**Background**
Lifeguards, harbour crews and fire brigades lose time swimming or launching a boat to someone in trouble. We make water rescue gear in small series and sell it through dealers, who demonstrate it and repair it with hand tools. We want a remote-controlled rescue buoy. One person throws it in and steers it to the casualty, who holds on and is driven back. We expect to sell 200 a year.

**Goals**
- 40 km/h unladen, 150 N of pull at standstill, and able to back away from a casualty.
- A 3,200 W drive at 44.4 V, with 8 minutes at full power.
- Recharged within an hour, without being opened, by the stations' chargers (50.4 V, 20 A).
- Holds up four people at 100 N each, and still drives with 100 N on any one handhold.
- Turns itself upright within 10 seconds, without power or operator.
- Control, live picture, voice and a lamp at 1 km.

**Constraints**
- Stows in 1.5 x 0.5 x 0.4 m, with anything that unscrews by hand removed.
- 16 kg.
- Survives a flat throw from 2.5 m on to water.
- Sea water and sun; IP68.
- Upper handholds take 500 N, holds near the waterline 300 N, each towing point 1,000 N.
- No opening in the underside that leads to moving blades may be wider than 8 mm.
- Factory cost about €3,000, for a dealer price near €7,500.
- We have a general workshop for metal, plastics, sewing and electronics assembly. Outside suppliers cover castings, forgings, mouldings, extrusions, printing, composites, springs, coatings and circuit boards.

The designer's answer:

## What the rescue asks of the boat

Three cases set the sizes:

- **Hanging on.** Four people ask 400 N of spare buoyancy. One handle takes 500 N, which must reach the hull.
- **The throw.** I estimate 55 g for a flat landing from 3 m, half a metre more than the brief asks. The motor and its jacket, 1.4 kg, then pull with 1.4 x 9.81 x 55 = 755 N.
- **The sprint.** 40 km/h is 11.1 m/s, so the water must leave faster than that.

## Driving among swimmers

| Option | At the brief's limits | Verdict |
|---|---|---|
| Guarded 100 mm propeller under the keel | Keel to camera is already 360 mm; 460 mm breaks the 400 | Out |
| Two 80 mm ducted thrusters beside the hull | 350 + 160 = 510 mm wide, over 500 | Out |
| One waterjet inside the hull | Adds no depth; the intake can be barred | Chosen |

A 50 mm impeller feeds a 35 mm outlet. At 16 l/s the jet leaves at 0.016 / 0.000962 = 16.6 m/s and pushes with 1,025 x 0.016 x 16.6 = 272 N. At standstill I expect cavitation to cap the pull near 180 N. The grate's slots are 7 mm wide.

## Coming upright without power

Off-centre ballast that gives 8 N m at a 0.15 m arm weighs 8 / (9.81 x 0.15) = 5.4 kg. It breaks the mass target and makes the boat list. Instead, the float's starboard flank holds a tank of about 7 litres. Its two 90 x 30 mm ports lie on the crown's centre line, amidships. Upside down, the tank floods and that side loses about 70 N of buoyancy, roughly 0.11 m off centre: about 8 N m. Four non-return valves in its floor drain it afterwards.

## A hard hull under a soft float

A V-hull carries the machinery. A foam float under red cloth carries the people.

Hand-laid glass fibre costs hours of labour per hull. A rotomoulded 5 mm shell of about 0.6 m² weighs some 0.9 kg more than 3 mm ASA. Vacuum forming needs one hollow tool and suits both the cost aim and 200 a year. The outside comes out exact and the wall's scatter lands inside. Frames are therefore bonded with filling adhesive, and the jet's duct lies in 2 mm of elastic sealant.

Three pairs of crossed straps carry six grips. Four ropes serve people lower in the water. Twelve webbing tabs button the cover to the hull; I allow 250 N on each, half of a handle's load.

## Materials and processes

| Pieces | Material | Process and what it asks |
|---|---|---|
| Hull | ASA | Vacuum formed: flared sides, rounded corners, routed openings |
| Deck, hatch, frames, shelves | ASA | Laser-cut sheet: flat shapes |
| Float core | Foam | Moulded skin, 8 mm thick under the crown, with 1.5° draft; bought light foam poured inside |
| Tank wall, tank floor, sole | Foam | Cut from sheet |
| Cover, straps, tabs | Fabric | Cut, shaped and sewn |
| Grips | EPDM | Pressed round tubular webbing |
| Intake duct, stator | Aluminium A356 | Investment cast; seats machined |
| Impeller | 316 | Investment cast; tips turned true to the D-shaped bore |
| Wear ring, bearing housing, water jacket | 6061-T6 | Turned, anodised |
| Motor mount | 6061-T6 | Milled, anodised |
| Shaft | 316 | Turned; running tracks ground |
| Outlet, nozzle, bucket, control box, bow unit | PA12 | Powder printed: no tooling for complex shapes |
| Grate, backing plates | 316 | Laser cut; grate bent to the V |

Printing the complex nylon pieces also serves the cost aim, since no mould has to be paid off over 200 boats a year.

## Three axes, need against supply

| Axis | Need | Supply |
|---|---|---|
| Impeller | 2.1 N m at 14,400 rpm = 3.17 kW | Motor 2.1 N m rated, 2.7 peak; coupling 5 N m |
| Nozzle, 25° each way | 272 x sin 25° x 0.0175 m = 2.0 N m, or 0.94 at the servo | Servo 1.1 N m rated, 3.3 stall |
| Reverse bucket, 70° | 180 N missing the pivot by 5 mm = 0.9 N m | A second servo of the same kind |

The motor drives the shaft directly. The shaft's 6 mm clip groove is the weakest section that carries the drive torque: 16 x 2.7 / (π x 0.006³) = 64 MPa. Two 608 bearings take the thrust. On a full pack the motor could reach 360 x 50.4 = 18,100 rpm. The coupling allows 17,000, so the controller is limited to 16,000.

In the throw, the motor's 755 N acts about 50 mm ahead of its mount: 38 N m. The mount's M4 screws, in two rows 28 mm apart, take about 680 N each; those in the motor's face, in rows 21 mm apart, take about 900 N. Cast ribs tie the mount's posts to the bearing housing's boss, so motor and shaft stay in line.

The servo's 18 mm horn works a 30 mm tiller: 45° there gives 25° at the nozzle. The bucket's two cups turn the jet forward.

## Power, water and leads

A bought pack of 44.4 V and 16 Ah holds 710 Wh. It sits as low as the V allows. Fuse, contactor and controller stand behind it. Signal leads run high along the sides.

Cooling water is tapped behind the impeller. It passes the controller and the motor's jacket through 5 mm silicone hose and leaves through the transom.

The hatch opening is 640 x 284 mm. Its 24 screws stand outside the gasket, and a 2 mm frame sets the 3 mm foam. Deck leads use M12 glands. The bow unit, speaker and mast unplug, and the mast is the aerial.

## Building and opening it

1. Bond in the bulkheads and stringers. Bed the duct, then fit shaft line and motor from inside.
2. Fit the transom's fittings. Fit wear ring, impeller, stator, outlet and nozzle from astern, then the rods and the bucket.
3. Fit tray, electrics, hoses and pack. Bond the deck and shut the hatch.
4. Lay on the float, plug in the speaker, pull on the cover, tie its cord and button its tabs. Add bow unit and mast.

To reach the hatch, a dealer removes mast, bow unit, cover and float. I accept this because charging needs none of it.

## Verdicts and weak spots

| Target | Verdict |
|---|---|
| 40 km/h | To be tested; at 16 l/s, 90 N of thrust remains |
| 150 N pull; astern | To be tested; about 180 N ahead and half of that astern expected |
| 3,200 W, 44.4 V | Voltage met; power to be tested: the motor is rated for it, but the pack must give about 3,800 / 44.4 = 86 A throughout |
| 8 minutes at full power | To be tested; 710 Wh / 3.8 kW = 11 minutes expected, at 85% motor efficiency |
| One-hour charge, unopened | To be tested; 16 Ah / 20 A = 48 minutes before the charge tapers |
| Four people at 100 N | To be tested; an estimated 79 litres lift 794 N, less 178 N of weight |
| Driving with 100 N on any handhold | Missed: on a front grip it lifts the intake clear. The front handle and its tabs must move aft, short of the tank's ports, and the fore ropes must begin further aft; a trim calculation has to show how far |
| Upright within 10 s | To be tested; about 4 s expected, then 6 s to drain |
| Control, picture, voice, lamp at 1 km | To be tested |
| 1.5 x 0.5 x 0.4 m | Met: about 1.30 m with the bucket swinging, 0.42 m over the handles as they lie, 0.36 m without mast |
| 16 kg | Missed: hull 5.0, float 3.9, pack 4.4, motor 1.4, pump 1.7, electrics 1.7 = 18.1 kg. The pack must shrink towards the 8 minutes asked, if it still gives 86 A and takes the chargers' 20 A, and hull and float must lose the rest of the 2.1 kg; with less weight low down, the righting has to be worked out again |
| 2.5 m throw | To be tested |
| Sea water, sun, IP68 | To be tested; every boat gets a 10 kPa leak test |
| Handles 500 N | Missed by estimate: the hatch's stop frame may yield from about 330 N on a middle handle. It must be cut from stronger sheet, worked out for 500 N together with the hatch and coaming it lies between, and then tested |
| Ropes 300 N, towing points 1,000 N | To be tested; the M6 eye sees 1,000 / 20.1 = 50 MPa in a straight pull. A bridle's leg may slant up to 40° inward and bends the eye too; that stress, and the transom's under the eye's collar, must still be worked out |
| 8 mm openings underneath | Met: 7 mm |
| €3,000 | Not costed; served by the formed hull and the printed nylon. Bought parts, suppliers' work and our own hours have to be added up before release; until then the €7,500 dealer price isn't shown either |

Other trade-offs remain:

- The nozzle is open astern, with the blades about 85 mm inside its mouth at straight helm. Between the stator's hub and wall a gap of 15.3 mm would let fingers through. A 2 mm ring cast across the vanes splits it into two of 6.65 mm, less than the grate's 7 mm. The ring takes 13% of the water's way there; the thrust it costs, at speed and at standstill, has to be measured.
- The servos' converter is rated 10 A, about twice the 4.6 A that both servos draw when stalled, because a smaller one may reach 145 °C of its permitted 150. It must be tested in that state, since its failure would leave a casualty without steering.
- About one bearing cap in six may need a shim.
- The seals run on unhardened steel, so seals and shaft are wearing parts.

The model that follows doesn't show three changes yet: the stronger stop frame, the front handholds further aft and the lower mass. We can't release the boat to you before these are put right, the cost is added up and the converter has passed its test.

design.py (build123d, millimetres) builds the pieces and their assembly, and ends with product, the parts list, where each made piece names the folder of its shop programs. Its other words: bodies: what moves as one, the first standing still; joins: how the copies of a body hold; joints: a tree, each at 0 in the pose drawn; stops: copies that meet at the end of a range; loops: pins that close a linkage; cables: drawn only; order: each copy with the way it comes from, and how far; show: about six seconds of the product at work; bends: pressed aside as the other moves; yearly: how many are made in a year; spec: the ratings, loads, sizes and flows of such a product; drives: what moves each axis; balances: it walks, flies, swims or balances. Part 1 of 4:

FILE: design.py
"""Remote-controlled water rescue boat: a planing hull with one waterjet, under a fabric-covered foam float."""
import functools
import math

from build123d import *


# Hull. x runs aft from the float's nose, y to starboard.
WALL = 3
FLANGE_Z = 159
DECK_T = 3
DECK_Z = FLANGE_Z + WALL + DECK_T
DECK_FORE, DECK_AFT, DECK_W, DECK_R = 22, 1172, 375, 40
TRANSOM_X, RAKE, FLARE = 1157, 2, 6
KEEL_R, CHINE_R, CORNER_R, FLANGE_R = 16, 9, 7, 8
STATION_0, STATION_STEP = 20, 80
# At each station: height of the keel, half-breadth and height of the chine
LINES = [(188, 30, 221), (121, 66, 177), (81, 97, 153), (49, 122, 132), (24, 141, 118), (11, 154, 109), (2, 162, 102), (-2, 167, 97),
         (-3, 168, 94), (1, 168, 92), (9, 168, 91), (14, 168, 92), (19, 168, 97), (24, 168, 102), (29, 168, 107), (34, 168, 112)]
RAILS = [(378, 990, 24, 72), (308, 1042, 46, 126)]  # first and last x, half-breadth at the bow and aft
RAIL_H, RAIL_HOLLOWS = 4.3, (40, 18)
GLUE = 0.1  # the thinnest glue line; the methacrylate fills up to 3 where the formed wall is thinner
BED = 2  # elastic sealant under the duct, which takes up the wall's scatter and 0.2 of thermal movement
DEADRISE = math.degrees(math.atan2(LINES[-1][2] - LINES[-1][0], LINES[-1][1]))
KEEL_RISE = math.degrees(math.atan2(LINES[-1][0] - LINES[-2][0], STATION_STEP))

# Frames, trays and hatch
FRAME_T, TRAY_T = 3, 6
FORE_BULKHEAD_X, AFT_BULKHEAD_X = 420, 860
STRINGER_Y, TRAY_Z, SHELF_Z, SHELF_AFT = 53, 55, 92, 985  # the pack lies as low as the V allows, for stability
FLOOR_Z, LEDGE_Z = TRAY_Z + TRAY_T, SHELF_Z + TRAY_T
LOOM_Y, LOOM_Z, FORE_LEADS, FORE_LEAD_Z = (134, 143, 152), 150, (-95, 95, 112), 125
HATCH_X, HATCH_L, HATCH_W, HATCH_R, HATCH_RIM = 760, 640, 284, 15, 22
COAMING_T, HATCH_T, HATCH_SEAL, HATCH_PITCH, HATCH_SCREW_LINE = 6, 4, 10, 77, 16  # the screws stand outside the gasket
GASKET_T, GASKET_SET, GASKET_PLAY = 3, 2, 0.5  # closed-cell gaskets: free thickness, height of the stops that set them, room at their side
HATCH_Z = DECK_Z + COAMING_T + GASKET_SET
HATCH_SCREWS = [(HATCH_PITCH * k, s * (HATCH_W / 2 + HATCH_SCREW_LINE)) for s in (-1, 1) for k in range(-4, 5)]
HATCH_SCREWS += [(s * (HATCH_L / 2 + HATCH_SCREW_LINE), HATCH_PITCH * k) for s in (-1, 1) for k in (-1, 0, 1)]
GLANDS_X, GLANDS_Y, GLANDS_PITCH, PUCK = 392, 24, 28, (365, -45)
DECK_GLANDS = [(GLANDS_X, GLANDS_Y + s * GLANDS_PITCH / 2) for s in (-1, 1)]
STOP_W, STOP_L = 10, 130

# Float and cover
FLOAT_FORE, FLOAT_AFT, FLOAT_W = -4, 1200, 380
CROWN_Z, ARCH_R, SHOULDER_R, END_R = 306, 204, 50, 15
ARCH_Z = CROWN_Z - ARCH_R
ARCH_FLAT = 1.5
SOLE_X, SOLE_L, SOLE_W, SOLE_Z, SOLE_T = (FLOAT_FORE + FLOAT_AFT) / 2, 1146, 352, HATCH_Z + HATCH_T, 3
FOAM_WALL, FOAM_DRAFT, ROOM_L, ROOM_W, CHOCK_PITCH = 8, 1.5, 1126, 336, 660  # the core's skin, the room inside it, and the chocks that locate it
SPEAKER_X, SPEAKER_Z, SPEAKER_D, SOUND_HOLE, SOUND_PITCH = 160, 288, 42, 9, 12  # sunk in the crown behind the bow unit
CLOTH, LAP, SEAM, HEM_Z = 1, 12, 18, 155
SKIRT_HEM = [(31, 118), (235, 105), (400, 109), (580, 113), (800, 112), (1000, 113), (1167, 116)]
SKIRT_BINDING = 12
EYELETS_X, EYELET_Z, EYELET_HOLE = (59, 553, 721, 1123), 144, 12
ROPE_D, CORD_D = 8, 4
BAND_L, BAND_W, PATCH_L, PATCH_W = 1136, 38, 50, 25  # webbing behind the skirt, in which the eyelets are set

# Righting tank in the float's starboard flank. Water enters only by two ports in the crown, amidships, and leaves by non-return valves.
TANK_Y, TANK_WALL_T, TANK_FLOOR_T, PORT_L, PORT_W, PORT_PITCH, PORT_WAY = 72, 10, 5, 90, 30, 176, 28
FIN_Y, FIN_L, FIN_T, SOLE_EDGE, SOLE_TONGUE = 119, 130, (6, 10), 90, 40
VALVE_BORE, VALVE_D, VALVE_FLANGE, VALVE_FLANGE_T, VALVE_PITCH = 36, 40, 46, 1.5, (1070, 50)
VALVES = [(SOLE_X + p.position.X, FIN_Y + p.position.Y) for p in GridLocations(*VALVE_PITCH, 2, 2)]
VALVE_ROOM = 3  # between a valve's flange and the sole
SCUPPER_L, SCUPPER_W = 1180, 94

# Webbing tabs hold the cover down on turn-buttons behind the skirt: under the bow's flange, and on the hull's sides
BUTTON_X, BUTTON_PITCH, BUTTON_Y, BUTTON_Z, BUTTON_STUD = 100, 165, 155, 130, 16
FLANGE_TABS_X, SIDE_TABS_X = ([BUTTON_X + k * BUTTON_PITCH for k in row] for row in (range(2), range(3, 7)))
TAB_EYE, TAB_HOLE, TAB_END, TAB_LAP = (17, 11), (20, 14), 16, 10

# Handles: two straps cross on the crown and carry a grip on each side
HANDLE_X, HANDLE_PITCH, HANDLE_HANG = 233, 403, (1, 5, 2)
WEB_T = 1.5
UNDER_HUG, UNDER_TAIL, UNDER_REACH = 40, 54, 38
OVER_HUG, OVER_TAIL, OVER_REACH = 22, 62, 62
GRIP_R, GRIP_D, GRIP_SPAN, GRIP_CORE, GRIP_RIBS = 105, 22, 62, 12, 9
TAB_W, BOW_TAB_W, RING_WIRE, RING_W, CROWN_TAB_X = 38, 40, 4, 44, 1013

# Bow unit, mast and flag
POST_X, POST_D, POST_TOP, POST_PIN, POST_THREAD = 48, 12, 12, 7, 18
POST_WASHER = (6.4, 24, 2)
BOW_W, BOW_H, BOW_WALL, BOW_SPLIT, BOW_LEAD, BOW_PLUG_D = 44, 51, 3, -14, (9.5, 13), 10
BOW_CHEEK, CHEEK_SCREW = 1.5, (1, 25)
EYES = [(-31, 12.5), (-28, 36)]  # front face and height of lamp and camera
EYE_D, EYE_LIP, WINDOW_T = 19, 1.5, 2
BEZEL_SCREWS, BEZEL_BOSS, BEZEL_COLLAR = [(-15, 25), (15, 25)], 13, 7
MAST_X, MAST_LEAN, MAST_D, MAST_L = 892, 10, 4, 461
SLEEVE_L, FLAG_T = 112, 0.5
SOCKET_H, SOCKET_SCREWS, SOCKET_BORE = 36, (-17, 17), 10
TNC_D, TNC_PITCH, TNC_THREAD = 11.1, 0.907, (4, 12)  # TNC connector: 7/16-28 UNEF

# Waterjet. The shaft lies 20 under the waterline, so the pump primes itself. Stations run along the shaft from the transom's outer face.
SHAFT_Z, SHAFT_D, SHAFT_FORE, SHAFT_AFT, SHAFT_FLAT = 94, 8, -135, 33, 3.5
IMPELLER_D, PUMP_BORE, BLADES, VANES, JET_D = 50, 50.6, 3, 5, 35
HUB_FORE, HUB_AFT, HUB_D, SEAT_D, SEAT_FLAT, JOURNAL_D = -8, 13, 20, 7, 3, 4.5
SPIGOT_D, SPIGOT_X, RING_FLANGE, RECESS = 58, -14, 6, 3
STATOR_X, OUTLET_X, OUTLET_FLANGE, OUTLET_PAD = 14, 35, 4, 6
PUMP_FLANGE_D, PUMP_PCD, PUMP_CLOCK = 80, 70, 20
PUMP_SCREWS = [(p.position.X, p.position.Y) for p in PolarLocations(PUMP_PCD / 2, 4, PUMP_CLOCK)]
LIMITER_BORE, LIMITER_D, LIMITER_L = 4.3, 7, 10  # steel sleeves carry the pump screws' preload through the nylon outlet
OUTLET_FORE, RIM_GAP = OUTLET_X + OUTLET_PAD - LIMITER_L, 0.3  # the outlet lies on the stator's lugs and shoulder, clear of its rim
TAP, TAP_D, TAP_FORE, TAP_AFT = (-PUMP_PCD / 2, 0), 6, -32, 38
HOSE_BORE, TAIL_BORE = 5, 3
BARB = [(4.6, 0), (6, 4), (5.2, 4), (5.2, 11)]  # every hose tail: diameter, way from its tip
INTAKE_FORE, INTAKE_AFT, INTAKE_W, INTAKE_R = -121, -35, 54, 17
GRATE_FORE, GRATE_AFT, GRATE_HALF, GRATE_T = -127, -9, 46, 2
GRATE_SCREWS = [(x, s * 39) for x in (-112, -30) for s in (-1, 1)]
# Sections of the intake: lip, roof, half-width, fullness
PASSAGE = [((-30, -83), (-136, -89), 27, 4), ((-33, -59), (-110, -57), 26.8, 3.6), ((-32, -42), (-85, -24), 26.4, 3),
           ((-28, -31), (-59, 4), 26, 2.5), ((-21, -26.3), (-35, 20.5), 25.5, 2.2), ((-12, -25.3), (-12, 25.3), 25.3, 2)]
DUCT_WALL, DUCT_SIDES = 3, (-60, 70)
HOUSING_X, HOUSING_L, HOUSING_D, HOUSING_FLANGE, HOUSING_FLANGE_D, CAP_T = -122, 32, 28, 4, 44, 2
CAP_SCREWS = [(p.position.X, p.position.Y) for p in PolarLocations(18, 3, 90)]
BEARING_D, BEARING_W, SEAL_D, SEAL_W = 22, 7, 16, 5  # bearing 608, shaft seal 8 x 16 x 5
CLIP_X = HOUSING_X + 2 * BEARING_W
COUPLING_D, COUPLING_L, COUPLING_HUB, SPACER_L = 25, 30, 10, 3
COUPLING_X = HOUSING_X - SPACER_L - COUPLING_L / 2
MOTOR_X, MOTOR_D, MOTOR_L, MOTOR_PILOT, MOUNT_T = -170, 56, 100, 18, 6
MOTOR_SCREWS = [(p.position.X, p.position.Y) for p in PolarLocations(15, 4, 45)]  # 56 mm inrunner: four M4 on a 30 mm circle
MOUNT_W, MOUNT_H = 94, 46
MOUNT_POST_Y, MOUNT_POST_T, RIB_Y, RIB_T, CROSS_RIB_T = 33, 10, 24, 3, 4  # the motor's posts, and the ribs that tie them to the bearing housing's boss
MOUNT_SCREWS = [(y, z) for y in (-40, 40) for z in (-14, 14)]
MOUNT_DOWELS, DOWEL_D, DOWEL_SLOT = [(-40, 0), (40, 0)], 3, 4  # in the duct, the port dowel has a hole and the starboard one a slot that points at it
JACKET_X, JACKET_D, JACKET_L, JACKET_ROOM, JACKET_SEALS, JACKET_PORTS = -256, 70, 70, 60, (5, 65), (16, 54)
SLIP = 0.05  # play of a spigot in its socket
EDGE_BREAK = 0.5
GROOVE_W = 2.7  # for O-rings of 2 mm cord

# Steering and reverse
PIVOT_X, NOZZLE_L, NOZZLE_BOSS, NOZZLE_WALL, BALL_R, BALL_HALF = 62, 35, 30, 3.5, 23, 10
LEVER, TILLER, STEER = 18, 30, 45  # the horn's 45 degrees turn the nozzle by 25
ROD_D, ROD_CENTRES, ROD_END_L, ROD_THREAD = 4, 190, 27, 8
STEER_ROD_Z, PIN_BOSS = 40, 11
BUCKET_X, BUCKET_DROP, EAR_Y, EAR_T, REVERSE_ROD_Y = 66, 70, 39, 8, 52
CUP_X, CUP_R, CUP_IN, CUP_OUT, CUP_H, CUP_WALL = 47, 31, 30, 135, 44, 3  # the water meets a cup 30 degrees off the axis, and leaves at 135
PIVOT_D, PIN_D, SHOULDER_L, BUSH_D, BUSH_FLANGE, END_PLAY, EYE_W = 5, 4, 6, 7, 0.8, 0.35, 14
HORN_FACE, SERVO_EAR = 17, 2.5
SERVO_HOLES = [(x, y) for x in (-14, 34) for y in (-5, 5)]  # standard servo: 48 x 10
REVERSE_PIN = (BUCKET_X - LEVER * math.sin(math.radians(BUCKET_DROP / 2)), LEVER * math.cos(math.radians(BUCKET_DROP / 2)))
GUIDES, GUIDE_D = [(-TILLER, STEER_ROD_Z), (REVERSE_ROD_Y, REVERSE_PIN[1])], 14

# Fittings in the transom, across and up from the shaft
VENT, DRAIN, SWITCH, CHARGE, TELLTALE, ANODE = (20, 47), (-58, -11), (-62, 41), (68, 44), (42, 47), (82, 2)
TOW_EYES, TOW_SHANK = [(-147, 41), (147, 41)], 22  # for a bridle, whose legs clear the raised bucket up to 40 degrees inward
CLEATS, CLEAT_PITCH, CLEAT_H = [(-112, 41), (112, 41)], 20, 15
DOUBLER_Y, DOUBLER_Z, DOUBLER_T, BACKING_H, BACKING_T = (90, 158), (24, 67.7), 6, 34, 2
SHROUD_D, SHROUD_H, SHROUD_FLOOR, ANODE_T = 30, 14, 2, 10

# Electrics
BATTERY_X, BATTERY_SIZE, BATTERY_STRAPS = 701, (250, 140, 76), (-70, 70)
BOX_X, BOX_SIZE, BOX_WALL, BOX_GLAND_Z, LID_T, LID_HOLE = 502, (132, 110, 52), 2.5, 35, 5, 3.4
BOX_FEET = [(x, y) for x in (-55, 55) for y in (-61, 61)]
LID_SCREWS, LID_EAR, LID_SEAL = [(x, y) for x in (-42, 0, 42) for y in (-58, 58)], 10, 5.5
PLUGS_X, PLUG_Y = (-40, -20, 0, 20, 40), 28
BOARD_SIZE, BOARD_Z = (108, 88, 1.6), 8
BOARD_SCREWS = [(x, y) for x in (-40, 0, 40) for y in (-39, 39)]
ESC_AT, ESC_FEET = (940, -97), [(x, y) for x in (-30, 30) for y in (-35, 35)]
FUSE_AT, FUSE_FEET = (925, 68), [(-32, 8), (32, 8)]
CONTACTOR_AT, CONTACTOR_FEET = (925, 116), [(-20, -20), (20, 20)]
GUARD_AT, GUARD_SIZE = (80, 86), (50, 25, 14)

CUT = Mode.SUBTRACT
ON_FLOOR = (Align.CENTER, Align.CENTER, Align.MIN)
X, Y, Z = Vector(1, 0, 0), Vector(0, 1, 0), Vector(0, 0, 1)
JET = Location((TRANSOM_X, 0, SHAFT_Z), (0, RAKE, 0))


def peg(d, start, way, length, mode=Mode.ADD):
    """A round boss, or with CUT a hole."""
    add(Solid.make_cylinder(d / 2, length, Plane(start, z_dir=way)), mode=mode)


def block(xs, ys, zs, mode=Mode.ADD):
    low, high = zip(*map(sorted, (xs, ys, zs)))
    add(Solid.make_box(*(b - a for a, b in zip(low, high)), Plane(low)), mode=mode)


def prism(corners, way, mode=Mode.ADD):
    add(Solid.extrude(Face(Wire.make_polygon(corners)), way), mode=mode)


def turned(profile):
    """A body of revolution about Z from (diameter, z) corners."""
    with BuildPart() as part:
        with BuildSketch(Plane.XZ):
            with BuildLine():
                Polyline([(d / 2, z) for d, z in profile], close=True)
            make_face()
        revolve(axis=Axis.Z)
    return part.part


def hexagon(flats, z, height, mode=Mode.ADD):
    prism([(flats / math.sqrt(3) * math.cos(k * math.pi / 3), flats / math.sqrt(3) * math.sin(k * math.pi / 3), z) for k in range(6)], Z * height, mode)


def aft(x, y=0, z=0):
    """A place in the waterjet whose Z points aft and whose Y points up."""
    return JET * Plane((x, y, z), x_dir=Y, z_dir=X).location


def ahead(x, y=0, z=0):
    return JET * Plane((x, y, z), x_dir=-Y, z_dir=-X).location


# ---------------------------------------------------------------- hull

def lines_at(x):
    """Keel height, chine half-breadth and chine height on fair curves that follow the stations closely, not exactly."""
    u = (x - STATION_0) / STATION_STEP
    k = min(max(int(u), 0), len(LINES) - 2)
    t = u - k
    rows = [[2 * a - b for a, b in zip(*LINES[:2])], *LINES, [2 * b - a for a, b in zip(*LINES[-2:])]][k:k + 4]
    weights = ((1 - t) ** 3, 3 * t ** 3 - 6 * t ** 2 + 4, -3 * t ** 3 + 3 * t ** 2 + 3 * t + 1, t ** 3)
    return [sum(w * row[i] for w, row in zip(weights, rows)) / 6 for i in range(3)]


def vee(x, inset):
    """Keel height, slope of the bottom and the chine, so far inside the skin."""
    keel, y, z = lines_at(x)
    dk, dy, dz = (b - a for a, b in zip(lines_at(x - 0.5), lines_at(x + 0.5)))
    rise, flare = math.atan2(z - keel, y), math.tan(math.radians(FLARE))
    s, c = math.sin(rise), math.cos(rise)
    low = keel + inset * math.hypot(1, dk * c) / c
    slope = (z + inset * math.hypot(1, dz * c - dy * s) / c - low) / y
    side = (y - inset * math.hypot(1, dy - dz * flare) + (low - z) * flare) / (1 - slope * flare)
    return low, slope, side, low + slope * side


def bottom(x, y, inset=0):
    low, slope = vee(x, inset)[:2]
    return low + slope * abs(y)


def station(x, inset, top=250):
    low, _, y, z = vee(x, inset)
    sheer = y + (top - z) * math.tan(math.radians(FLARE))
    face = Face(Wire.make_polygon([(x, sheer, top), (x, y, z), (x, 0, low), (x, -y, z), (x, -sheer, top)]))
    face = face.fillet_2d(CHINE_R - inset, [v for v in face.vertices() if abs(abs(v.Y) - y) < 1e-4])
    return face.fillet_2d(KEEL_R - inset, [v for v in face.vertices() if abs(v.Y) < 1e-4])


def rail_section(x, y, grown, inset):
    """A sharp crest between two hollows, which run out just under the bottom's skin."""
    rise, high, sunk = math.atan(vee(x, 0)[1]), 0.8 + (RAIL_H - 0.8) * grown, 1.2 - 0.95 * grown
    across = Plane((x, y, bottom(x, y)), x_dir=(0, math.cos(rise), math.sin(rise)), z_dir=X)
    centres = [Vector(s * math.sqrt(r ** 2 - (r - high) ** 2), sunk - r) for s, r in zip((-1, 1), RAIL_HOLLOWS)]
    (inboard, outboard), span = [r + inset for r in RAIL_HOLLOWS], centres[1] - centres[0]
    swing = math.acos((inboard ** 2 + span.length ** 2 - outboard ** 2) / (2 * inboard * span.length))
    crest = centres[0] + span.normalized().rotate(Axis.Z, math.degrees(swing)) * inboard
    roots = [centres[0] + Y * inboard, centres[1] + Y * outboard]
    flanks = [Edge.make_tangent_arc(root, X * s, crest) for root, s in zip(roots, (1, -1))]
    return across * Wire([*flanks, *Wire.make_polygon([roots[1], roots[1] + Y * 2, roots[0] + Y * 2, roots[0]], close=False).edges()])


def spray_rail(first, last, bow, stern, inset):
    """A strake that grows out of the bow and ends in a short ramp."""
    stations = [(first + (last - 24 - first) * k / 20, 1 - (1 - k / 20) ** 16) for k in range(21)] + [(last - 14, 0.9), (last - 5, 0.5), (last + 2, 0)]
    return Solid.make_loft([rail_section(x, stern - (stern - bow) * ((last - x) / (last - first)) ** 5, grown, inset) for x, grown in stations])


@functools.cache
def hull_block(inset):
    """The hull's skin, or with the wall as inset its inside, hanging from a slab at the flange."""
    transom = Plane(aft(-inset))
    body = Solid.make_loft([station(STATION_0 + STATION_STEP * k / 2, inset).outer_wire() for k in range(2 * len(LINES) - 1)])
    body = body.split(transom, keep=Keep.BOTTOM)
    body = body.fillet(CORNER_R - inset, [e for e in body.faces().sort_by(Axis.X)[-1].edges() if e.center().Z < 240])
    with BuildPart() as part:
        add(body)
        block((-40, 1240), (-250, 250), (FLANGE_Z + inset, 260))
        underside = part.faces().filter_by(Plane.XY).sort_by(Axis.Z)[0]
        fillet(underside.inner_wires()[0].edges(), FLANGE_R + inset)
        for row in RAILS:
            rail = spray_rail(*row, inset)
            add([rail, rail.mirror(Plane.XZ)])
    return part.part


KEEL = Location((TRANSOM_X, 0, bottom(TRANSOM_X, 0)), (0, -KEEL_RISE, 0))


def on_bottom(x, slant, out=0):
    """A place on the aft bottom, so far along the keel and up the slope, with Z pointing into the water."""
    return KEEL * Rot(math.copysign(DEADRISE, slant), 0, 0) * Location((x, slant, -out), (180, 0, 0))


def on_side(x, side):
    """A turn-button's place on the hull's side, with Z pointing outboard."""
    up = Vector(0, side * math.tan(math.radians(FLARE)), 1)
    skin = lambda at: Vector(at, side * lines_at(at)[1], lines_at(at)[2]) + up * (BUTTON_Z - lines_at(at)[2])
    along = skin(x + 1) - skin(x - 1)
    return Plane(skin(x), x_dir=along, z_dir=up.cross(along) * side).location


FLANGE_BUTTONS = [(x, s * BUTTON_Y) for s in (-1, 1) for x in FLANGE_TABS_X]
SIDE_BUTTONS = [on_side(x, s) for s in (-1, 1) for x in SIDE_TABS_X]
TRANSOM_HOLES = [((0, 0), SPIGOT_D + 1), *[(p, 4.5) for p in PUMP_SCREWS], (TAP, TAP_D + 0.5), *[(p, GUIDE_D) for p in GUIDES], *[(p, 6.6) for p in TOW_EYES],
                 (VENT, 12.5), (DRAIN, 12.5), (SWITCH, 19.5), (CHARGE, 19.5), (TELLTALE, 8), (ANODE, 5.5),
                 *[((y + s * CLEAT_PITCH / 2, z), 4.5) for y, z in CLEATS for s in (-1, 1)]]
FLANGE_HOLES = [((POST_X, 0), 6.6), *[(at, 5.5) for at in FLANGE_BUTTONS]]


def deck_plan():
    """The outline of flange and deck, which carry the float."""
    with BuildSketch() as plan:
        with Locations(((DECK_FORE + DECK_AFT) / 2, 0)):
            Rectangle(DECK_AFT - DECK_FORE, DECK_W)
        fillet(plan.vertices().group_by(Axis.X)[0], DECK_R)
    return plan.sketch


def make_hull():
    with BuildPart() as part:
        extrude(Pos(0, 0, -10) * deck_plan(), FLANGE_Z + 30)
        add(hull_block(0), mode=Mode.INTERSECT)
        add(hull_block(WALL), mode=CUT)
        with BuildSketch():
            with Locations((TRANSOM_X + (INTAKE_FORE + INTAKE_AFT) / 2, 0)):
                RectangleRounded(INTAKE_AFT - INTAKE_FORE, INTAKE_W, INTAKE_R)
        extrude(amount=70, mode=CUT)
        holes = [(aft(0, *at), d) for at, d in TRANSOM_HOLES] + [(on_bottom(*at), 4.5) for at in GRATE_SCREWS]
        holes += [(Pos(*at, FLANGE_Z), d) for at, d in FLANGE_HOLES] + [(place, 5.5) for place in SIDE_BUTTONS]
        add([Solid.make_cylinder(d / 2, 12, Plane(place).offset(-6)) for place, d in holes], mode=CUT)
    return part.part


def make_deck():
    with BuildPart() as part:
        with BuildSketch():
            add(deck_plan())
            with Locations((HATCH_X, 0)):
                RectangleRounded(HATCH_L, HATCH_W, HATCH_R, mode=CUT)
            with Locations(*DECK_GLANDS, PUCK):
                Circle(12.5 / 2, mode=CUT)
            for at, d in FLANGE_HOLES:
                with Locations(at):
                    Circle(d / 2, mode=CUT)
        extrude(amount=DECK_T)
    return part.part


def hatchway(margin):
    """The hatch's opening, grown by a margin."""
    with BuildSketch() as sketch:
        RectangleRounded(HATCH_L + 2 * margin, HATCH_W + 2 * margin, HATCH_R + margin)
    return sketch.sketch


def hatch_sketch(hole):
    with BuildSketch() as sketch:
        add(hatchway(HATCH_RIM))
        with Locations(HATCH_SCREWS):
            Circle(hole / 2, mode=CUT)
    return sketch.sketch


def make_coaming():
    with BuildPart() as part:
        extrude(hatch_sketch(5), COAMING_T)
        extrude(hatchway(0), COAMING_T, mode=CUT)
    return part.part


def make_hatch_stop():
    # Bonded on the coaming, over the inserts; the hatch is screwed down on it with 0.5 N m
    with BuildPart() as part:
        extrude(hatch_sketch(4.5), GASKET_SET)
        extrude(hatchway(HATCH_SEAL + GASKET_PLAY), GASKET_SET, mode=CUT)
    return part.part


def make_hatch_gasket():
    # Self-adhesive on its underside
    with BuildPart() as part:
        extrude(hatchway(HATCH_SEAL), GASKET_T)
        extrude(hatchway(0), GASKET_T, mode=CUT)
    return part.part


def make_hatch():
    with BuildPart() as part:
        extrude(hatch_sketch(4.5), HATCH_T)
        for y in SOCKET_SCREWS:
            peg(4.5, (MAST_X - HATCH_X, y, 0), Z, HATCH_T, CUT)
        peg(SOCKET_BORE, (MAST_X - HATCH_X, 0, 0), Z, HATCH_T, CUT)
    return part.part


def bulkhead_sketch(x):
    return Plane.YZ.offset(x).to_local_coords(station(x, WALL + GLUE, FLANGE_Z + WALL - GLUE))


def make_fore_bulkhead():
    with BuildPart() as part:
        extrude(bulkhead_sketch(FORE_BULKHEAD_X), FRAME_T, dir=Z)
        with BuildSketch():
            with Locations([(y, FORE_LEAD_Z) for y in FORE_LEADS]):
                Circle(4)
            with Locations((0, 32)):
                Circle(6)
            # A hand hole, for the nuts under the foredeck
            with Locations((0, 112)):
                RectangleRounded(160, 70, 25)
        extrude(amount=FRAME_T, mode=CUT)
    return part.part


def make_aft_bulkhead():
    with BuildPart() as part:
        extrude(bulkhead_sketch(AFT_BULKHEAD_X + FRAME_T), FRAME_T, dir=Z)
        with BuildSketch():
            with Locations((0, 160)):
                RectangleRounded(250, 120, 12)
                RectangleRounded(90, 2 * (160 - 54), 30)
            with Locations([(s * STRINGER_Y, 0) for s in (-1, 1)]):
                Rectangle(FRAME_T + 0.6, 2 * TRAY_Z + 0.6)
            with Locations([(s * y, LOOM_Z) for s in (-1, 1) for y in LOOM_Y]):
                Circle(2.5)
            with Locations((0, LOOM_Z)):
                Rectangle(2 * LOOM_Y[-1], 3)
            with Locations((0, 32)):
                Circle(6)
        extrude(amount=FRAME_T, mode=CUT)
    return part.part


def make_stringer():
    fore, step = FORE_BULKHEAD_X + FRAME_T, AFT_BULKHEAD_X + FRAME_T
    stations = [fore + (SHELF_AFT - fore) * k / 24 for k in range(25)]
    foot = [(x, bottom(x, STRINGER_Y + FRAME_T / 2, WALL)) for x in stations]
    with BuildPart() as part:
        with BuildSketch():
            with BuildLine():
                Spline(foot)
                Polyline(foot[-1], (SHELF_AFT, SHELF_Z), (step, SHELF_Z), (step, TRAY_Z), (fore, TRAY_Z), foot[0])
            make_face()
            with Locations([(BATTERY_X + x, TRAY_Z) for x in BATTERY_STRAPS]):
                Rectangle(30, 6, mode=CUT)
        extrude(amount=FRAME_T)
    return part.part


def make_tray():
    edge = [(FORE_BULKHEAD_X + FRAME_T + GLUE, 62), (525, 82), (AFT_BULKHEAD_X - GLUE, 82)]
    with BuildPart() as part:
        with BuildSketch():
            Polygon(*[(x, -y) for x, y in edge], *reversed(edge), align=None)
            with Locations([(x, 0) for x in (BOX_X, BATTERY_X - 60, BATTERY_X + 60)]):
                RectangleRounded(90, 86, 15, mode=CUT)
            with Locations([(BATTERY_X + x, s * (BATTERY_SIZE[1] / 2 + 2.5)) for x in BATTERY_STRAPS for s in (-1, 1)]):
                RectangleRounded(30, 6, 2, mode=CUT)
            with Locations([(BOX_X + x, y) for x, y in BOX_FEET]):
                Circle(2.5, mode=CUT)
        extrude(amount=TRAY_T)
    return part.part


def make_battery_stop():
    with BuildPart() as part:
        with BuildSketch():
            RectangleRounded(STOP_W, STOP_L, 3)
        extrude(amount=TRAY_T)
    return part.part


ESC_HOLES = [(ESC_AT[0] + x, ESC_AT[1] + y) for x, y in ESC_FEET]
SWITCHGEAR_HOLES = [(at[0] + x, at[1] + y) for at, feet in ((FUSE_AT, FUSE_FEET), (CONTACTOR_AT, CONTACTOR_FEET)) for x, y in feet]


def shelf(side, holes):
    fore = AFT_BULKHEAD_X + FRAME_T
    with BuildPart() as part:
        with BuildSketch():
            with Locations(((fore + SHELF_AFT) / 2, side * 98)):
                RectangleRounded(SHELF_AFT - fore, 96, 3)
            with Locations(holes):
                Circle(2.5, mode=CUT)
        extrude(amount=TRAY_T)
    return part.part


def make_port_shelf():
    return shelf(-1, ESC_HOLES)


def make_starboard_shelf():
    return shelf(1, SWITCHGEAR_HOLES)


def make_button_pad():
    # Doubles the skin behind a turn-button
    with BuildPart() as part:
        with BuildSketch():
            RectangleRounded(36, 26, 6)
            Circle(5.5 / 2, mode=CUT)
        extrude(amount=FRAME_T)
    return part.part


def transom_plate(low, high, thickness):
    """Lies behind a tow eye and the cleat beside it."""
    (y, z), (inboard, outboard) = CLEATS[1], DOUBLER_Y
    with BuildPart() as part:
        with BuildSketch():
            with Locations(((inboard + outboard) / 2, (low + high) / 2)):
                RectangleRounded(outboard - inboard, high - low, 4)
            with Locations(TOW_EYES[1]):
                Circle(6.6 / 2, mode=CUT)
            with Locations([(y + s * CLEAT_PITCH / 2, z) for s in (-1, 1)]):
                Circle(4.5 / 2, mode=CUT)
        extrude(amount=thickness)
    return part.part


def make_doubler():
    # Bonded to the transom and to the deck
    return transom_plate(*DOUBLER_Z, DOUBLER_T)


def make_backing_plate():
    return transom_plate(*(TOW_EYES[1][1] + s * BACKING_H / 2 for s in (-1, 1)), BACKING_T)


def make_bow_foam():
    # Reserve buoyancy under the foredeck
    with BuildPart() as part:
        for depth, fore, nose, tail in ((0, 130, 25, 120), (-92, 270, 8, 50)):
            with BuildSketch(Plane.XY.offset(depth)) as plan:
                Polygon((fore, -nose), (335 + depth / 25, -tail), (335 + depth / 25, tail), (fore, nose), align=None)
                fillet(plan.vertices(), 6)
        loft(ruled=True)
    return part.part


# ---------------------------------------------------------------- float and cover

def arch_angle():
    """Where the arch of the cover gives way to its shoulders, from the crown."""
    reach = math.hypot(ARCH_R - SHOULDER_R, ARCH_FLAT)
    return math.degrees(math.asin((FLOAT_W / 2 - SHOULDER_R) / reach) - math.atan2(ARCH_FLAT, ARCH_R - SHOULDER_R))


def arch_sketch(inset, foot):
    with BuildSketch() as sketch:
        with BuildLine():
            crown = CenterArc((0, ARCH_Z), ARCH_R - inset, 90 - arch_angle(), 2 * arch_angle())
            flat = Line(crown @ 1, crown @ 1 + (crown % 1) * ARCH_FLAT)
            shoulder = JernArc(flat @ 1, crown % 1, SHOULDER_R - inset, 90 - arch_angle())
            side = Line(shoulder @ 1, ((shoulder @ 1).X, foot))
            mirror([flat, shoulder, side], Plane.YZ)
            Line(side @ 1, (-(side @ 1).X, foot))
        make_face()
    return sketch.sketch


def cushion(inset, foot, length):
    """The round-edged end of the float, so far inside the cover, from x = 0 to length."""
    with BuildPart() as part:
        extrude(Plane.YZ.offset(inset) * arch_sketch(inset, foot), length - inset, dir=X)
        fillet([e for e in part.faces().sort_by(Axis.X)[0].edges() if e.center().Z > foot + 0.01], END_R - inset)
    return part.part


MAST = Location((MAST_X, 0, HATCH_Z + HATCH_T), (0, MAST_LEAN, 0))
MAST_CROWN_X = MAST_X + (CROWN_Z - HATCH_Z - HATCH_T) * math.tan(math.radians(MAST_LEAN))
BOW_RISER = (POST_X + BOW_LEAD[0], BOW_LEAD[1])
COVER_HOLES = [(POST_X, 0, POST_D + 0.5), (*BOW_RISER, BOW_PLUG_D + 2), (MAST_CROWN_X, 0, 18)]
SOUND_HOLES = [(SPEAKER_X + p.position.X, p.position.Y, SOUND_HOLE) for p in (Location(), *PolarLocations(SOUND_PITCH, 6))]
FINS_X = [HANDLE_X + k * HANDLE_PITCH / 2 for k in range(5)]
PORTS_X = [HANDLE_X + HANDLE_PITCH + s * PORT_PITCH / 2 for s in (-1, 1)]
ROOM_Z, ROOM_R = SOLE_Z + SOLE_T + TANK_FLOOR_T, ARCH_R - CLOTH - FOAM_WALL
TANK_TOP, TANK_SILL = (ARCH_Z + math.floor(math.sqrt(r ** 2 - TANK_Y ** 2)) for r in (ROOM_R, ROOM_R - PORT_WAY))
# Wells for the deck's glands, the navigation unit and the mast's socket: middle, length, width, top
WELLS = [((GLANDS_X - 11, GLANDS_Y), 46, GLANDS_PITCH + 28, 210), (PUCK, 58, 58, 184), ((MAST_X + 2, 0), 42, 56, 230)]


def float_block():
    step = SEAM + LAP + 1
    with BuildPart() as part:
        end = cushion(2 * CLOTH, DECK_Z, step)
        add([Pos(FLOAT_FORE) * end, Location((FLOAT_AFT, 0, 0), (0, 0, 180)) * end])
        extrude(Plane.YZ.offset(FLOAT_FORE + step) * arch_sketch(CLOTH, DECK_Z), FLOAT_AFT - FLOAT_FORE - 2 * step, dir=X)
        for x, s in ((FLOAT_FORE, -1), (FLOAT_AFT, 1)):
            split(bisect_by=Plane(Location((x - s * (2 * CLOTH + 0.2), 0, DECK_Z), (0, s * 89, 0))), keep=Keep.BOTTOM)
    return part.part


def tapered(at, long, wide, low, high):
    """A pocket with round corners and draft."""
    with BuildPart() as part:
        with BuildSketch(Plane.XY.offset(low)):
            with Locations(at):
                RectangleRounded(long, wide, 12)
        extrude(amount=high - low)
        draft(part.faces().filter_by(Plane.XY, reverse=True), Plane.XY.offset(low), FOAM_DRAFT)
    return part.part


def inside_skin(depth=0):
    return Solid.make_cylinder(ROOM_R - depth, FLOAT_AFT, Plane((0, 0, ARCH_Z), x_dir=-Z, z_dir=X))


def float_room():
    return tapered((SOLE_X, 0), ROOM_L, ROOM_W, ROOM_Z, CROWN_Z) & inside_skin()


def ports_sketch():
    with BuildSketch() as sketch:
        with Locations([(x, 0) for x in PORTS_X]):
            SlotOverall(PORT_L, PORT_W)
    return sketch.sketch


def float_pockets():
    """The room for fill and tank, with the fins that carry the tank's roof; the rebate for floor and sole; the scuppers, which overhang the deck's ends."""
    with BuildPart() as ways:
        extrude(Pos(0, 0, CROWN_Z - 15) * ports_sketch(), 15, taper=FOAM_DRAFT)
        add([Solid.make_cone(d / 2 + 0.4, d / 2, 15, Plane((x, y, CROWN_Z - 15))) for x, y, d in (*COVER_HOLES, (SPEAKER_X, 0, SPEAKER_D - 1))])
        add(float_block(), mode=Mode.INTERSECT)
    with BuildPart() as fin:
        for z, thick in zip((ROOM_Z, CROWN_Z - 40), FIN_T):
            with BuildSketch(Plane.XY.offset(z)):
                SlotCenterToCenter(FIN_L - FIN_T[0], thick)
        loft(ruled=True)
    with BuildPart() as part:
        add(float_room())
        add([Pos(x, FIN_Y) * fin.part for x in FINS_X], mode=CUT)
        add(tapered((SOLE_X, 0), SOLE_L + 2, SOLE_W + 2, DECK_Z, ROOM_Z))
        add([tapered((SOLE_X, s * FIN_Y), SCUPPER_L, SCUPPER_W, DECK_Z, SOLE_Z) for s in (-1, 1)])
        add(ways.part)
    return part.part


def make_float_core():
    with BuildPart() as part:
        add(float_block())
        add(float_pockets(), mode=CUT)
    return part.part


def make_float_fill():
    # Rigid closed-cell foam, poured into the upturned core behind the tank's wall, round waxed plugs; it braces the bow post
    with BuildPart() as ways:
        for x in PORTS_X:
            block((x - PORT_L / 2 - 1, x + PORT_L / 2 + 1), (-PORT_W / 2 - 1, FLOAT_W / 2), (ROOM_Z, CROWN_Z))
        add(inside_skin(PORT_WAY), mode=CUT)
    with BuildPart() as part:
        add(float_room())
        block((0, FLOAT_AFT), (TANK_Y, FLOAT_W / 2), (SOLE_Z, CROWN_Z), CUT)
        block((0, FLOAT_AFT), (TANK_Y - TANK_WALL_T, FLOAT_W / 2), (SOLE_Z, TANK_TOP), CUT)
        add(ways.part, mode=CUT)
        add([tapered(at, long, wide, SOLE_Z, top) for at, long, wide, top in WELLS], mode=CUT)
        for x, y, d in (*COVER_HOLES[:2], (SPEAKER_X, 0, BOW_PLUG_D + 2)):
            peg(d, (x, y, SOLE_Z), Z, CROWN_Z - SOLE_Z, CUT)
        peg(SPEAKER_D + 0.5, (SPEAKER_X, 0, SPEAKER_Z), Z, CROWN_Z - SPEAKER_Z, CUT)
        peg(COVER_HOLES[2][2], MAST.position, Plane(MAST).z_dir, CROWN_Z - DECK_Z, CUT)
    return part.part


def make_tank_wall():
    # Dams the pour, which bonds it to the core; the ways from the ports cross its two sills
    with BuildPart() as part:
        with BuildSketch():
            with Locations((SOLE_X, ROOM_Z)):
                Trapezoid(ROOM_L, TANK_TOP - ROOM_Z, 90 - FOAM_DRAFT, align=(Align.CENTER, Align.MIN))
            with Locations([(x, TANK_TOP) for x in PORTS_X]):
                RectangleRounded(PORT_L + 2, 2 * (TANK_TOP - TANK_SILL), 5, mode=CUT)
        extrude(amount=TANK_WALL_T)
    return part.part


def sole_sketch():
    """The outline of floor and sole, with the holes for the bow post, the wells and the speaker's lead."""
    with BuildSketch() as sketch:
        with Locations((SOLE_X, 0)):
            RectangleRounded(SOLE_L, SOLE_W, 12)
        for at, long, wide, *_ in (((POST_X + 9, 5), 38, 36), *WELLS):
            with Locations(at):
                RectangleRounded(long, wide, 12, mode=CUT)
        with Locations((SPEAKER_X + 6, 0)):
            SlotOverall(30, 18, mode=CUT)
    return sketch.sketch


def make_tank_floor():
    # Glued to core, fins, wall and fill, so that the tank is tight
    with BuildPart() as part:
        with BuildSketch():
            add(sole_sketch())
            with Locations(VALVES):
                Circle(VALVE_D / 2 + 0.05, mode=CUT)
        extrude(amount=TANK_FLOOR_T)
    return part.part


def make_valve_seat():
    # Flush with the tank's floor; three spokes carry the disc
    with BuildPart() as part:
        add(turned([(VALVE_BORE, -VALVE_FLANGE_T), (VALVE_FLANGE, -VALVE_FLANGE_T), (VALVE_FLANGE, 0), (VALVE_D, 0), (VALVE_D, TANK_FLOOR_T), (VALVE_BORE, TANK_FLOOR_T)]))
        with BuildSketch(Plane.XY.offset(-VALVE_FLANGE_T)):
            Circle(4)
            with PolarLocations(VALVE_BORE / 4 + 0.5, 3):
                Rectangle(VALVE_BORE / 2, 2)
            Circle(1.5, mode=CUT)
        extrude(amount=2 * VALVE_FLANGE_T)
    return part.part


def make_valve_disc():
    # Lets air and water out of the tank, and none in; drawn shut
    seat = -VALVE_FLANGE_T
    return turned([(0, seat - 2), (VALVE_D + 2, seat - 0.6), (VALVE_D + 2, seat), (3, seat), (3, -seat), (5, -seat), (2, 5), (0, 5)])


def make_float_sole():
    # Lies on the hatch, clear of its screws. Under the tank and round the valves it is cut back, so that water runs there, but for a tongue under each fin
    with BuildPart() as part:
        with BuildSketch():
            add(sole_sketch())
            with Locations((SOLE_X, SOLE_EDGE)):
                Rectangle(SCUPPER_L, SOLE_W, align=(Align.CENTER, Align.MIN), mode=CUT)
            with Locations([(x, SOLE_EDGE) for x in FINS_X]):
                SlotCenterToCenter(2 * (FIN_Y - SOLE_EDGE), SOLE_TONGUE, rotation=90)
            with Locations(VALVES):
                Circle(VALVE_FLANGE / 2 + VALVE_ROOM, mode=CUT)
            with Locations([(HATCH_X + x, y) for x, y in HATCH_SCREWS]):
                Circle(7, mode=CUT)
        extrude(amount=SOLE_T)
    return part.part


def make_cover_panel():
    with BuildPart() as part:
        with BuildSketch(Plane.YZ.offset(FLOAT_FORE + SEAM)):
            add(arch_sketch(0, HEM_Z))
            add(arch_sketch(CLOTH, HEM_Z - 1), mode=CUT)
        extrude(amount=FLOAT_AFT - FLOAT_FORE - 2 * SEAM)
        for x, y, d in COVER_HOLES + SOUND_HOLES:
            peg(d, (x, y, CROWN_Z - 5), Z, 10, CUT)
        extrude(Pos(0, 0, CROWN_Z) * ports_sketch(), 5, both=True, mode=CUT)
    return part.part


def make_cover_end():
    with BuildPart() as part:
        add(cushion(CLOTH, HEM_Z, SEAM + LAP))
        add(cushion(2 * CLOTH, HEM_Z - 1, SEAM + LAP + 1), mode=CUT)
    return part.part


def make_skirt():
    with BuildPart() as part:
        with BuildSketch():
            with BuildLine():
                Spline(SKIRT_HEM)
                Polyline(SKIRT_HEM[-1], (1174, 124), (1169, DECK_Z), (19, DECK_Z), (26, 146), SKIRT_HEM[0])
            make_face()
            with Locations([(x, EYELET_Z) for x in EYELETS_X]):
                Circle(EYELET_HOLE / 2, mode=CUT)
        extrude(amount=CLOTH)
    return part.part


def make_skirt_hem():
    """The band that doubles the skirt's lower edge."""
    with BuildPart() as part:
        with BuildSketch():
            with BuildLine():
                seam = Spline([(x, z + SKIRT_BINDING) for x, z in SKIRT_HEM])
                Polyline(seam @ 1, seam @ 1 + X * 20, (FLOAT_AFT, 0), (0, 0), seam @ 0 - X * 20, seam @ 0)
            make_face()
        extrude(amount=CLOTH)
        add(make_skirt(), mode=Mode.INTERSECT)
    return part.part


def make_rope_band():
    # Stitched to the skirt from end to end, and caught in one seam with the cover and its hold-down tabs
    with BuildPart() as part:
        with BuildSketch():
            with Locations((SOLE_X, DECK_Z - BAND_W / 2)):
                Rectangle(BAND_L, BAND_W)
            with Locations([(x, EYELET_Z) for x in EYELETS_X]):
                Circle(EYELET_HOLE / 2, mode=CUT)
        extrude(amount=WEB_T)
    return part.part


def make_eyelet_patch():
    # Box-stitched behind the band
    with BuildPart() as part:
        with BuildSketch():
            with Locations((0, HEM_Z - EYELET_Z - PATCH_W / 2)):
                RectangleRounded(PATCH_L, PATCH_W, 3)
            Circle(EYELET_HOLE / 2, mode=CUT)
        extrude(amount=WEB_T)
    return part.part


EYELET_GRIP, EYELET_RIM = CLOTH + 2 * WEB_T, 0.9


def make_eyelet():
    face = EYELET_GRIP / 2
    half = [(ROPE_D, face + 0.4), (9.5, face + EYELET_RIM), (15, face + EYELET_RIM), (18, face + 0.4), (18, face), (EYELET_HOLE, face)]
    return turned(half + [(d, -z) for d, z in reversed(half)])


def rope(span, sags):
    """A grab rope that hangs between two eyelets, with a stopper knot behind each."""
    # Each figure-of-eight takes 115 of rope and leaves a tail of 50; it is drawn as a bead
    bend, stand = 6, EYELET_GRIP / 2 + EYELET_RIM
    points = [Vector(span * (k / (len(sags) + 1) - 0.5), -stand - bend, -sag) for k, sag in enumerate(sags, 1)]
    ends = [Vector(s * span / 2, 0, 0) for s in (-1, 1)]
    ways = [Vector(p.X - e.X, 0, 1.25 * p.Z).normalized() for p, e in zip((points[0], points[-1]), ends)]
    with BuildPart() as part:
        with BuildLine() as path:
            arcs = [TangentArc(e - Y * stand, e - Y * (stand + bend) + w * bend, tangent=-Y) for e, w in zip(ends, ways)]
            Spline(arcs[0] @ 1, *points, arcs[1] @ 1, tangents=(ways[0], -ways[1]))
        with BuildSketch(Plane(ends[0] - Y * stand, z_dir=-Y)):
            Circle(ROPE_D / 2)
        sweep(path=path.wire())
        knot = turned([(0, -stand), (ROPE_D, -stand), (ROPE_D, stand), (12, stand), (15, stand + 2), (15, stand + 7), (11, stand + 10), (0, stand + 10)])
        add([Plane(e, z_dir=Y) * knot for e in ends])
    return part.part


def make_fore_rope():
    return rope(EYELETS_X[1] - EYELETS_X[0], (24, 31, 27))


def make_aft_rope():
    return rope(EYELETS_X[3] - EYELETS_X[2], (8, 11, 8))


CORD_Y, CORD_Z = FLOAT_W / 2 - CLOTH - WEB_T - CORD_D / 2, FLANGE_Z - CORD_D / 2

def make_drawstring():
    # Runs along the cover's hem in the folds of the tabs; passes under the bow's wide flange, and ends in a loop round each cleat
    y, z = CORD_Y, CORD_Z
    seats = [aft(5, *at) for at in CLEATS]
    tails = [(seat * Pos(0, 7)).position for seat in seats]
    side = [tails[1], (tails[1].X + 2, tails[1].Y + 6, z - 3), (DECK_AFT - 3, y - 4, z), (DECK_AFT - 14, y, z), (150, y, z), (DECK_FORE + 4, 14, z)]
    with BuildPart() as part:
        with BuildLine():
            path = FilletPolyline([*map(Vector, side), *(Vector(a, -b, c) for a, b, c in reversed(side))], radius=5)
        with BuildSketch(Plane(path @ 0, z_dir=path % 0)):
            Circle(CORD_D / 2)
        sweep()
        with BuildPart(mode=Mode.PRIVATE) as loop:
            with BuildSketch():
                SlotCenterToCenter(CLEAT_PITCH, 10 + 2.5 * CORD_D)
                SlotCenterToCenter(CLEAT_PITCH, 10, mode=CUT)
            extrude(amount=2.6, both=True)
            fillet(loop.faces().filter_by(Plane.XY).edges(), 2)
        add([seat * loop.part for seat in seats])
    return part.part


def make_cleat():
    with BuildPart() as part:
        with BuildSketch(Plane.XY.offset(CLEAT_H)):
            SlotOverall(56, 12)
        extrude(amount=-6)
        fillet(part.faces().filter_by(Plane.XY).edges(), 2)
        with BuildSketch():
            SlotCenterToCenter(CLEAT_PITCH, 10)
        extrude(amount=12)
        for s in (-1, 1):
            peg(4.5, (s * CLEAT_PITCH / 2, 0, 0), Z, CLEAT_H, CUT)
    return part.part


# ---------------------------------------------------------------- straps, grips and flag

def neutral(radius, thickness):
    return 0.38 if radius <= thickness else 0.43 if radius <= 3 * thickness else 0.5


def allowance(angle, radius, thickness):
    return math.radians(abs(angle)) * (radius + neutral(radius, thickness) * thickness)


def cloth(outline, holes):
    return Face(Wire.make_polygon(outline), holes)


def folded(outline, thickness, folds, *holes):
    """Cloth cut to the outline and laid over one fold after another.
    A fold is (x, y of its middle, heading in which the cloth runs on, angle up, inside radius)."""
    rest, place, parts = cloth(outline, holes), Location(), []
    for x, y, heading, angle, radius in folds:
        run = allowance(angle, radius, thickness)
        frame = Location((x, y, 0), heading) * Pos(-run / 2)
        centre = thickness + radius if angle > 0 else -radius
        turn = lambda f: Pos(0, 0, centre) * Rot(0, -angle * f, 0) * Pos(-run * f, 0, -centre)
        local = frame.inverse() * rest
        parts.append(place * frame * Solid.extrude(local.split(Plane.YZ, keep=Keep.BOTTOM), Z * thickness))
        corners = [(frame.inverse() * Pos(*p)).position for p in outline]
        rungs = []
        for f in (k / 8 for k in range(9)):
            u = run * f
            ys = [a.Y + (b.Y - a.Y) * (u - a.X) / (b.X - a.X) for a, b in zip(corners, corners[1:] + corners[:1]) if (a.X <= u) != (b.X <= u)]
            rungs.append(place * frame * turn(f) * Wire.make_polygon([(u, min(ys), 0), (u, max(ys), 0), (u, max(ys), thickness), (u, min(ys), thickness)]))
        parts.append(Solid.make_loft(rungs))
        rest = frame * local.split(Plane.YZ.offset(run), keep=Keep.TOP)
        place = place * frame * turn(1) * frame.inverse()
    with BuildPart() as part:
        add(parts + [place * Solid.extrude(rest, Z * thickness)])
    return part.part


def on_arch(angle, radius, x=0):
    """A place on a handle's part of the arch, so many degrees to port of the crown."""
    return Pos(0, 0, ARCH_Z) * Rot(angle, 0, 0) * Pos(x, 0, radius)


UNDER_ARC, OVER_ARC = allowance(UNDER_HUG, ARCH_R, WEB_T), allowance(OVER_HUG, ARCH_R + WEB_T, WEB_T)
UNDER_END, OVER_END = (UNDER_REACH, UNDER_ARC + UNDER_TAIL), (-OVER_REACH, OVER_ARC + OVER_TAIL)
UNDER_HALF = [(47, UNDER_ARC + 6), (UNDER_REACH + 11, UNDER_END[1] - 2), (UNDER_REACH - 11, UNDER_END[1] + 2), (6, UNDER_ARC + 6)]
UNDER_STRAP = (UNDER_HALF + [(-x, -y) for x, y in UNDER_HALF], WEB_T, [(0, 0, -90, -2 * UNDER_HUG, ARCH_R)])
OVER_STRAP = ([(-14, OVER_ARC + 5), (9 - OVER_REACH, OVER_END[1] + 4), (-9 - OVER_REACH, OVER_END[1] - 4), (-56, OVER_ARC + 5), (-22, -6), (-25, -78),
               (18, -182), (38, -178), (29, -76), (22, -6)], WEB_T,
              [(0, OVER_ARC / 2, -90, -OVER_HUG, ARCH_R + WEB_T), (0, -36, -64, 62, 5), (0, -61, -86, -106, 6), (0, -121, -113, 27, 30)])
UNDER_PLACE = on_arch(-UNDER_HUG, ARCH_R) * Pos(0, -UNDER_ARC)
OVER_PLACE = on_arch(-OVER_HUG, ARCH_R + WEB_T) * Pos(0, -OVER_ARC)
GRIP_PLACE = on_arch(54, ARCH_R + GRIP_D / 2 + 0.5, 16) * Rot(0, 0, 30) * Pos(0, 87) * Rot(0, 0, -90)
RING_TAB = ([(-32, -TAB_W / 2), (29, -TAB_W / 2), (29, TAB_W / 2), (-32, TAB_W / 2)], WEB_T, [(allowance(192, 2.1, WEB_T) / 2, 0, 0, 192, 2.1)])
BOW_TAB = ([(-40, -BOW_TAB_W / 2), (53, -BOW_TAB_W / 2), (53, BOW_TAB_W / 2), (-40, BOW_TAB_W / 2)], WEB_T, [(allowance(225, 8, WEB_T) / 2, 0, 0, 225, 8)])
CROWN_TAB = ([(0, -TAB_W / 2), (56, -TAB_W / 2), (56, TAB_W / 2), (0, TAB_W / 2)], WEB_T, [(43, 0, 0, 50, 20)])
FLAG = ([(3.6, -16), (3.6, -114), (-16, -120), (-34, -150), (-3, -185), (9, -193), (63, -121), (79, -109), (90, -100), (156, 4), (12, -2)],
        FLAG_T, [(45, -54, 39, -174, 3.5)])


def hold_down(legs, reach):
    """A tab that is sewn inside the cover's shoulder and goes on by (straight leg, angle, radius): its pattern, and the place of its eyelet."""
    x, place, folds, inside = 0, Location(), [], CLOTH + WEB_T
    for leg, angle, radius in [(TAB_START, TAB_LAP, ARCH_R - inside), (ARCH_FLAT, 90 - arch_angle(), SHOULDER_R - inside), *legs]:
        run, centre = allowance(angle, radius, WEB_T), WEB_T + radius if angle > 0 else -radius
        folds.append((x + leg + run / 2, 0, 0, angle, radius))
        x, place = x + leg + run, place * Pos(leg, 0, centre) * Rot(0, -angle, 0) * Pos(0, 0, -centre)
    end, hole = x + reach + TAB_END, Pos(x + reach) * SlotOverall(*TAB_HOLE, rotation=90).wire()
    return ([(0, -TAB_W / 2), (end, -TAB_W / 2), (end, TAB_W / 2), (0, TAB_W / 2)], WEB_T, folds, hole), place * Location((reach, 0, WEB_T / 2), 90)


TAB_START, TAB_DROP = 4, (on_arch(-arch_angle(), ARCH_R - SHOULDER_R) * Pos(0, ARCH_FLAT)).position.Z - CORD_Z
TAB_PLACE = on_arch(TAB_LAP - arch_angle(), ARCH_R - CLOTH) * Plane((0, -TAB_START, 0), x_dir=Y, z_dir=-Z).location
FLANGE_TAB, FLANGE_EYE = hold_down([(TAB_DROP, 90, CORD_D / 2)], CORD_Y - BUTTON_Y)
SIDE_TAB, SIDE_EYE = hold_down([(TAB_DROP, 45, CORD_D / 2), (11, FLARE - 45, 4)], 15)


def make_flange_tab():
    return folded(*FLANGE_TAB)


def make_side_tab():
    return folded(*SIDE_TAB)


def make_tab_eyelet():
    with BuildPart() as part:
        with BuildSketch(Plane.XY.offset(WEB_T / 2), Plane.XY.offset(-WEB_T / 2 - 0.8)):
            SlotOverall(*(size + 5 for size in TAB_HOLE))
        extrude(amount=0.8)
        for size, mode in ((TAB_HOLE, Mode.ADD), (TAB_EYE, CUT)):
            with BuildSketch():
                SlotOverall(*size)
            extrude(amount=WEB_T / 2 + 0.8, both=True, mode=mode)
    return part.part


def make_turn_button():
    """Drawn locked, with its wing across the eyelet."""
    neck = [size - 1 for size in TAB_EYE]
    with BuildPart() as part:
        for size, turn, low, high in (((24, 16), 0, 0, 2.5), (neck, 0, 2.5, 8.5), (neck, 90, 8.5, 14)):
            with BuildSketch(Plane.XY.offset(low)):
                SlotOverall(*size, rotation=turn)
            extrude(amount=high - low)
        fillet(part.faces().sort_by(Axis.Z)[-1].edges(), 3)
        peg(5, (0, 0, 0), -Z, BUTTON_STUD)
    return part.part


def make_under_strap():
    return folded(*UNDER_STRAP)


def make_over_strap():
    return folded(*OVER_STRAP)


def make_ring_tab():
    return folded(*RING_TAB)


def make_bow_tab():
    return folded(*BOW_TAB)


def make_crown_tab():
    """The pull tab ahead of the aft handle, with its end curled up."""
    return folded(*CROWN_TAB)


def make_flag():
    return folded(*FLAG)


def bow_of(d, span):
    """A round bar along the grip's curve."""
    return Solid.revolve(Rot(0, 0, -span / 2) * Face(Wire.make_circle(d / 2, Plane((GRIP_R, 0, 0), x_dir=-X, z_dir=Y))), span, Axis.Z)


def grip_body():
    with BuildPart() as part:
        add(bow_of(GRIP_D, GRIP_SPAN))
        fillet(part.faces().filter_by(GeomType.PLANE).edges(), 3.5)
        groove = turned([(GRIP_D, -1), (GRIP_D + 8, -3), (GRIP_D + 8, 3), (GRIP_D, 1)])
        add([Rot(0, 0, 4.6 * (k - (GRIP_RIBS - 1) / 2)) * Plane((GRIP_R - 2.5, 0, 0), x_dir=-X, z_dir=Y).location * groove for k in range(GRIP_RIBS)], mode=CUT)
    return part.part


def make_grip():
    with BuildPart() as part:
        add(grip_body())
        add(bow_of(GRIP_CORE, GRIP_SPAN + 4), mode=CUT)
    return part.part


def make_grip_web():
    """Black tubular webbing, round inside the grip and spread at each end where it is sewn to a strap."""
    knuckle = GRIP_SPAN / 2 + 3.2
    with BuildPart() as part:
        add(bow_of(GRIP_CORE, 2 * knuckle))
        for side, place, end in ((-1, UNDER_PLACE, UNDER_END), (1, OVER_PLACE, OVER_END)):
            centre = (Rot(0, 0, side * knuckle) * Pos(GRIP_R)).position
            pad = Plane(GRIP_PLACE.inverse() * Rot(0, 0, 180) * place * Location((*end, WEB_T + 2), -math.degrees(math.atan2(*end))))
            way = (pad.origin - centre).normalized()
            root = Plane(centre, x_dir=pad.x_dir - way * pad.x_dir.dot(way), z_dir=way)
            ovals = [(7, 6.5, root), (9.8, 1.9, Plane(pad.origin + pad.y_dir * 3, x_dir=pad.x_dir, z_dir=-pad.y_dir))]
            add(pad * Solid.make_box(20, 16, 4, Plane((-10, -12.5, -2))))
            add(Pos(centre) * Solid.make_sphere(8))
            add(Solid.make_loft([Wire([Edge.make_ellipse(*oval)]) for oval in ovals], ruled=True))
        add(bow_of(GRIP_CORE - 2 * WEB_T, 2 * knuckle + 12), mode=CUT)
    return part.part


def make_ring():
    with BuildPart() as part:
        with BuildSketch(mode=Mode.PRIVATE) as dee:
            with BuildLine():
                FilletPolyline((20, RING_W / 2), (0, RING_W / 2), (0, -RING_W / 2), (20, -RING_W / 2), radius=3)
                ThreePointArc((20, -RING_W / 2), (20 + RING_W / 2, 0), (20, RING_W / 2))
            make_face()
        path = dee.wire()
        with BuildSketch(Plane(path @ 0, z_dir=path % 0)):
            Circle(RING_WIRE / 2)
        sweep(path=path)
    return part.part


# ---------------------------------------------------------------- mast and bow unit

def make_mast_socket():
    lean = Plane(Rot(0, MAST_LEAN, 0))
    with BuildPart() as part:
        with BuildSketch():
            SlotOverall(48, 24, rotation=90)
        extrude(amount=9)
        peg(18, lean.z_dir * 4, lean.z_dir, SOCKET_H - 4)
        peg(SOCKET_BORE, lean.z_dir * -2, lean.z_dir, SOCKET_H + 2, CUT)
        for y in SOCKET_SCREWS:
            peg(5, (0, y, 0), Z, 7.5, CUT)
    return part.part


def make_aerial_jack():
    # Potted in the socket; the SMA plug of its lead passes the socket's bore
    body, (first, last) = SOCKET_BORE - 0.2, TNC_THREAD
    return turned([(0, -20), (body, -20), (body, 0), (16, 0), (16, 2), (9.6, 2), (9.6, first), (TNC_D, first), (TNC_D, last), (0, last)])


def make_mast():
    foot, seat = (SOCKET_H + z for z in TNC_THREAD)
    return turned([(0, seat), (TNC_D, seat), (TNC_D, foot), (14, foot), (14, foot + 24), (MAST_D, foot + 34), (MAST_D, MAST_L), (0, MAST_L)])


def make_flag_sleeve():
    with BuildPart() as part:
        peg(7, (0, 0, 0), -Z, SLEEVE_L)
        with Locations((0, 0, 2)):
            Sphere(4.5)
        block((1, 9), (-2.5, -1.3), (-SLEEVE_L, -20))
        peg(MAST_D + 0.2, (0, 0, 0), -Z, SLEEVE_L, CUT)
        peg(2, (0, 0, 0), Z, 8, CUT)
    return part.part


POST_Z = DECK_Z + POST_WASHER[2]
POST_L = CROWN_Z - POST_Z + POST_TOP
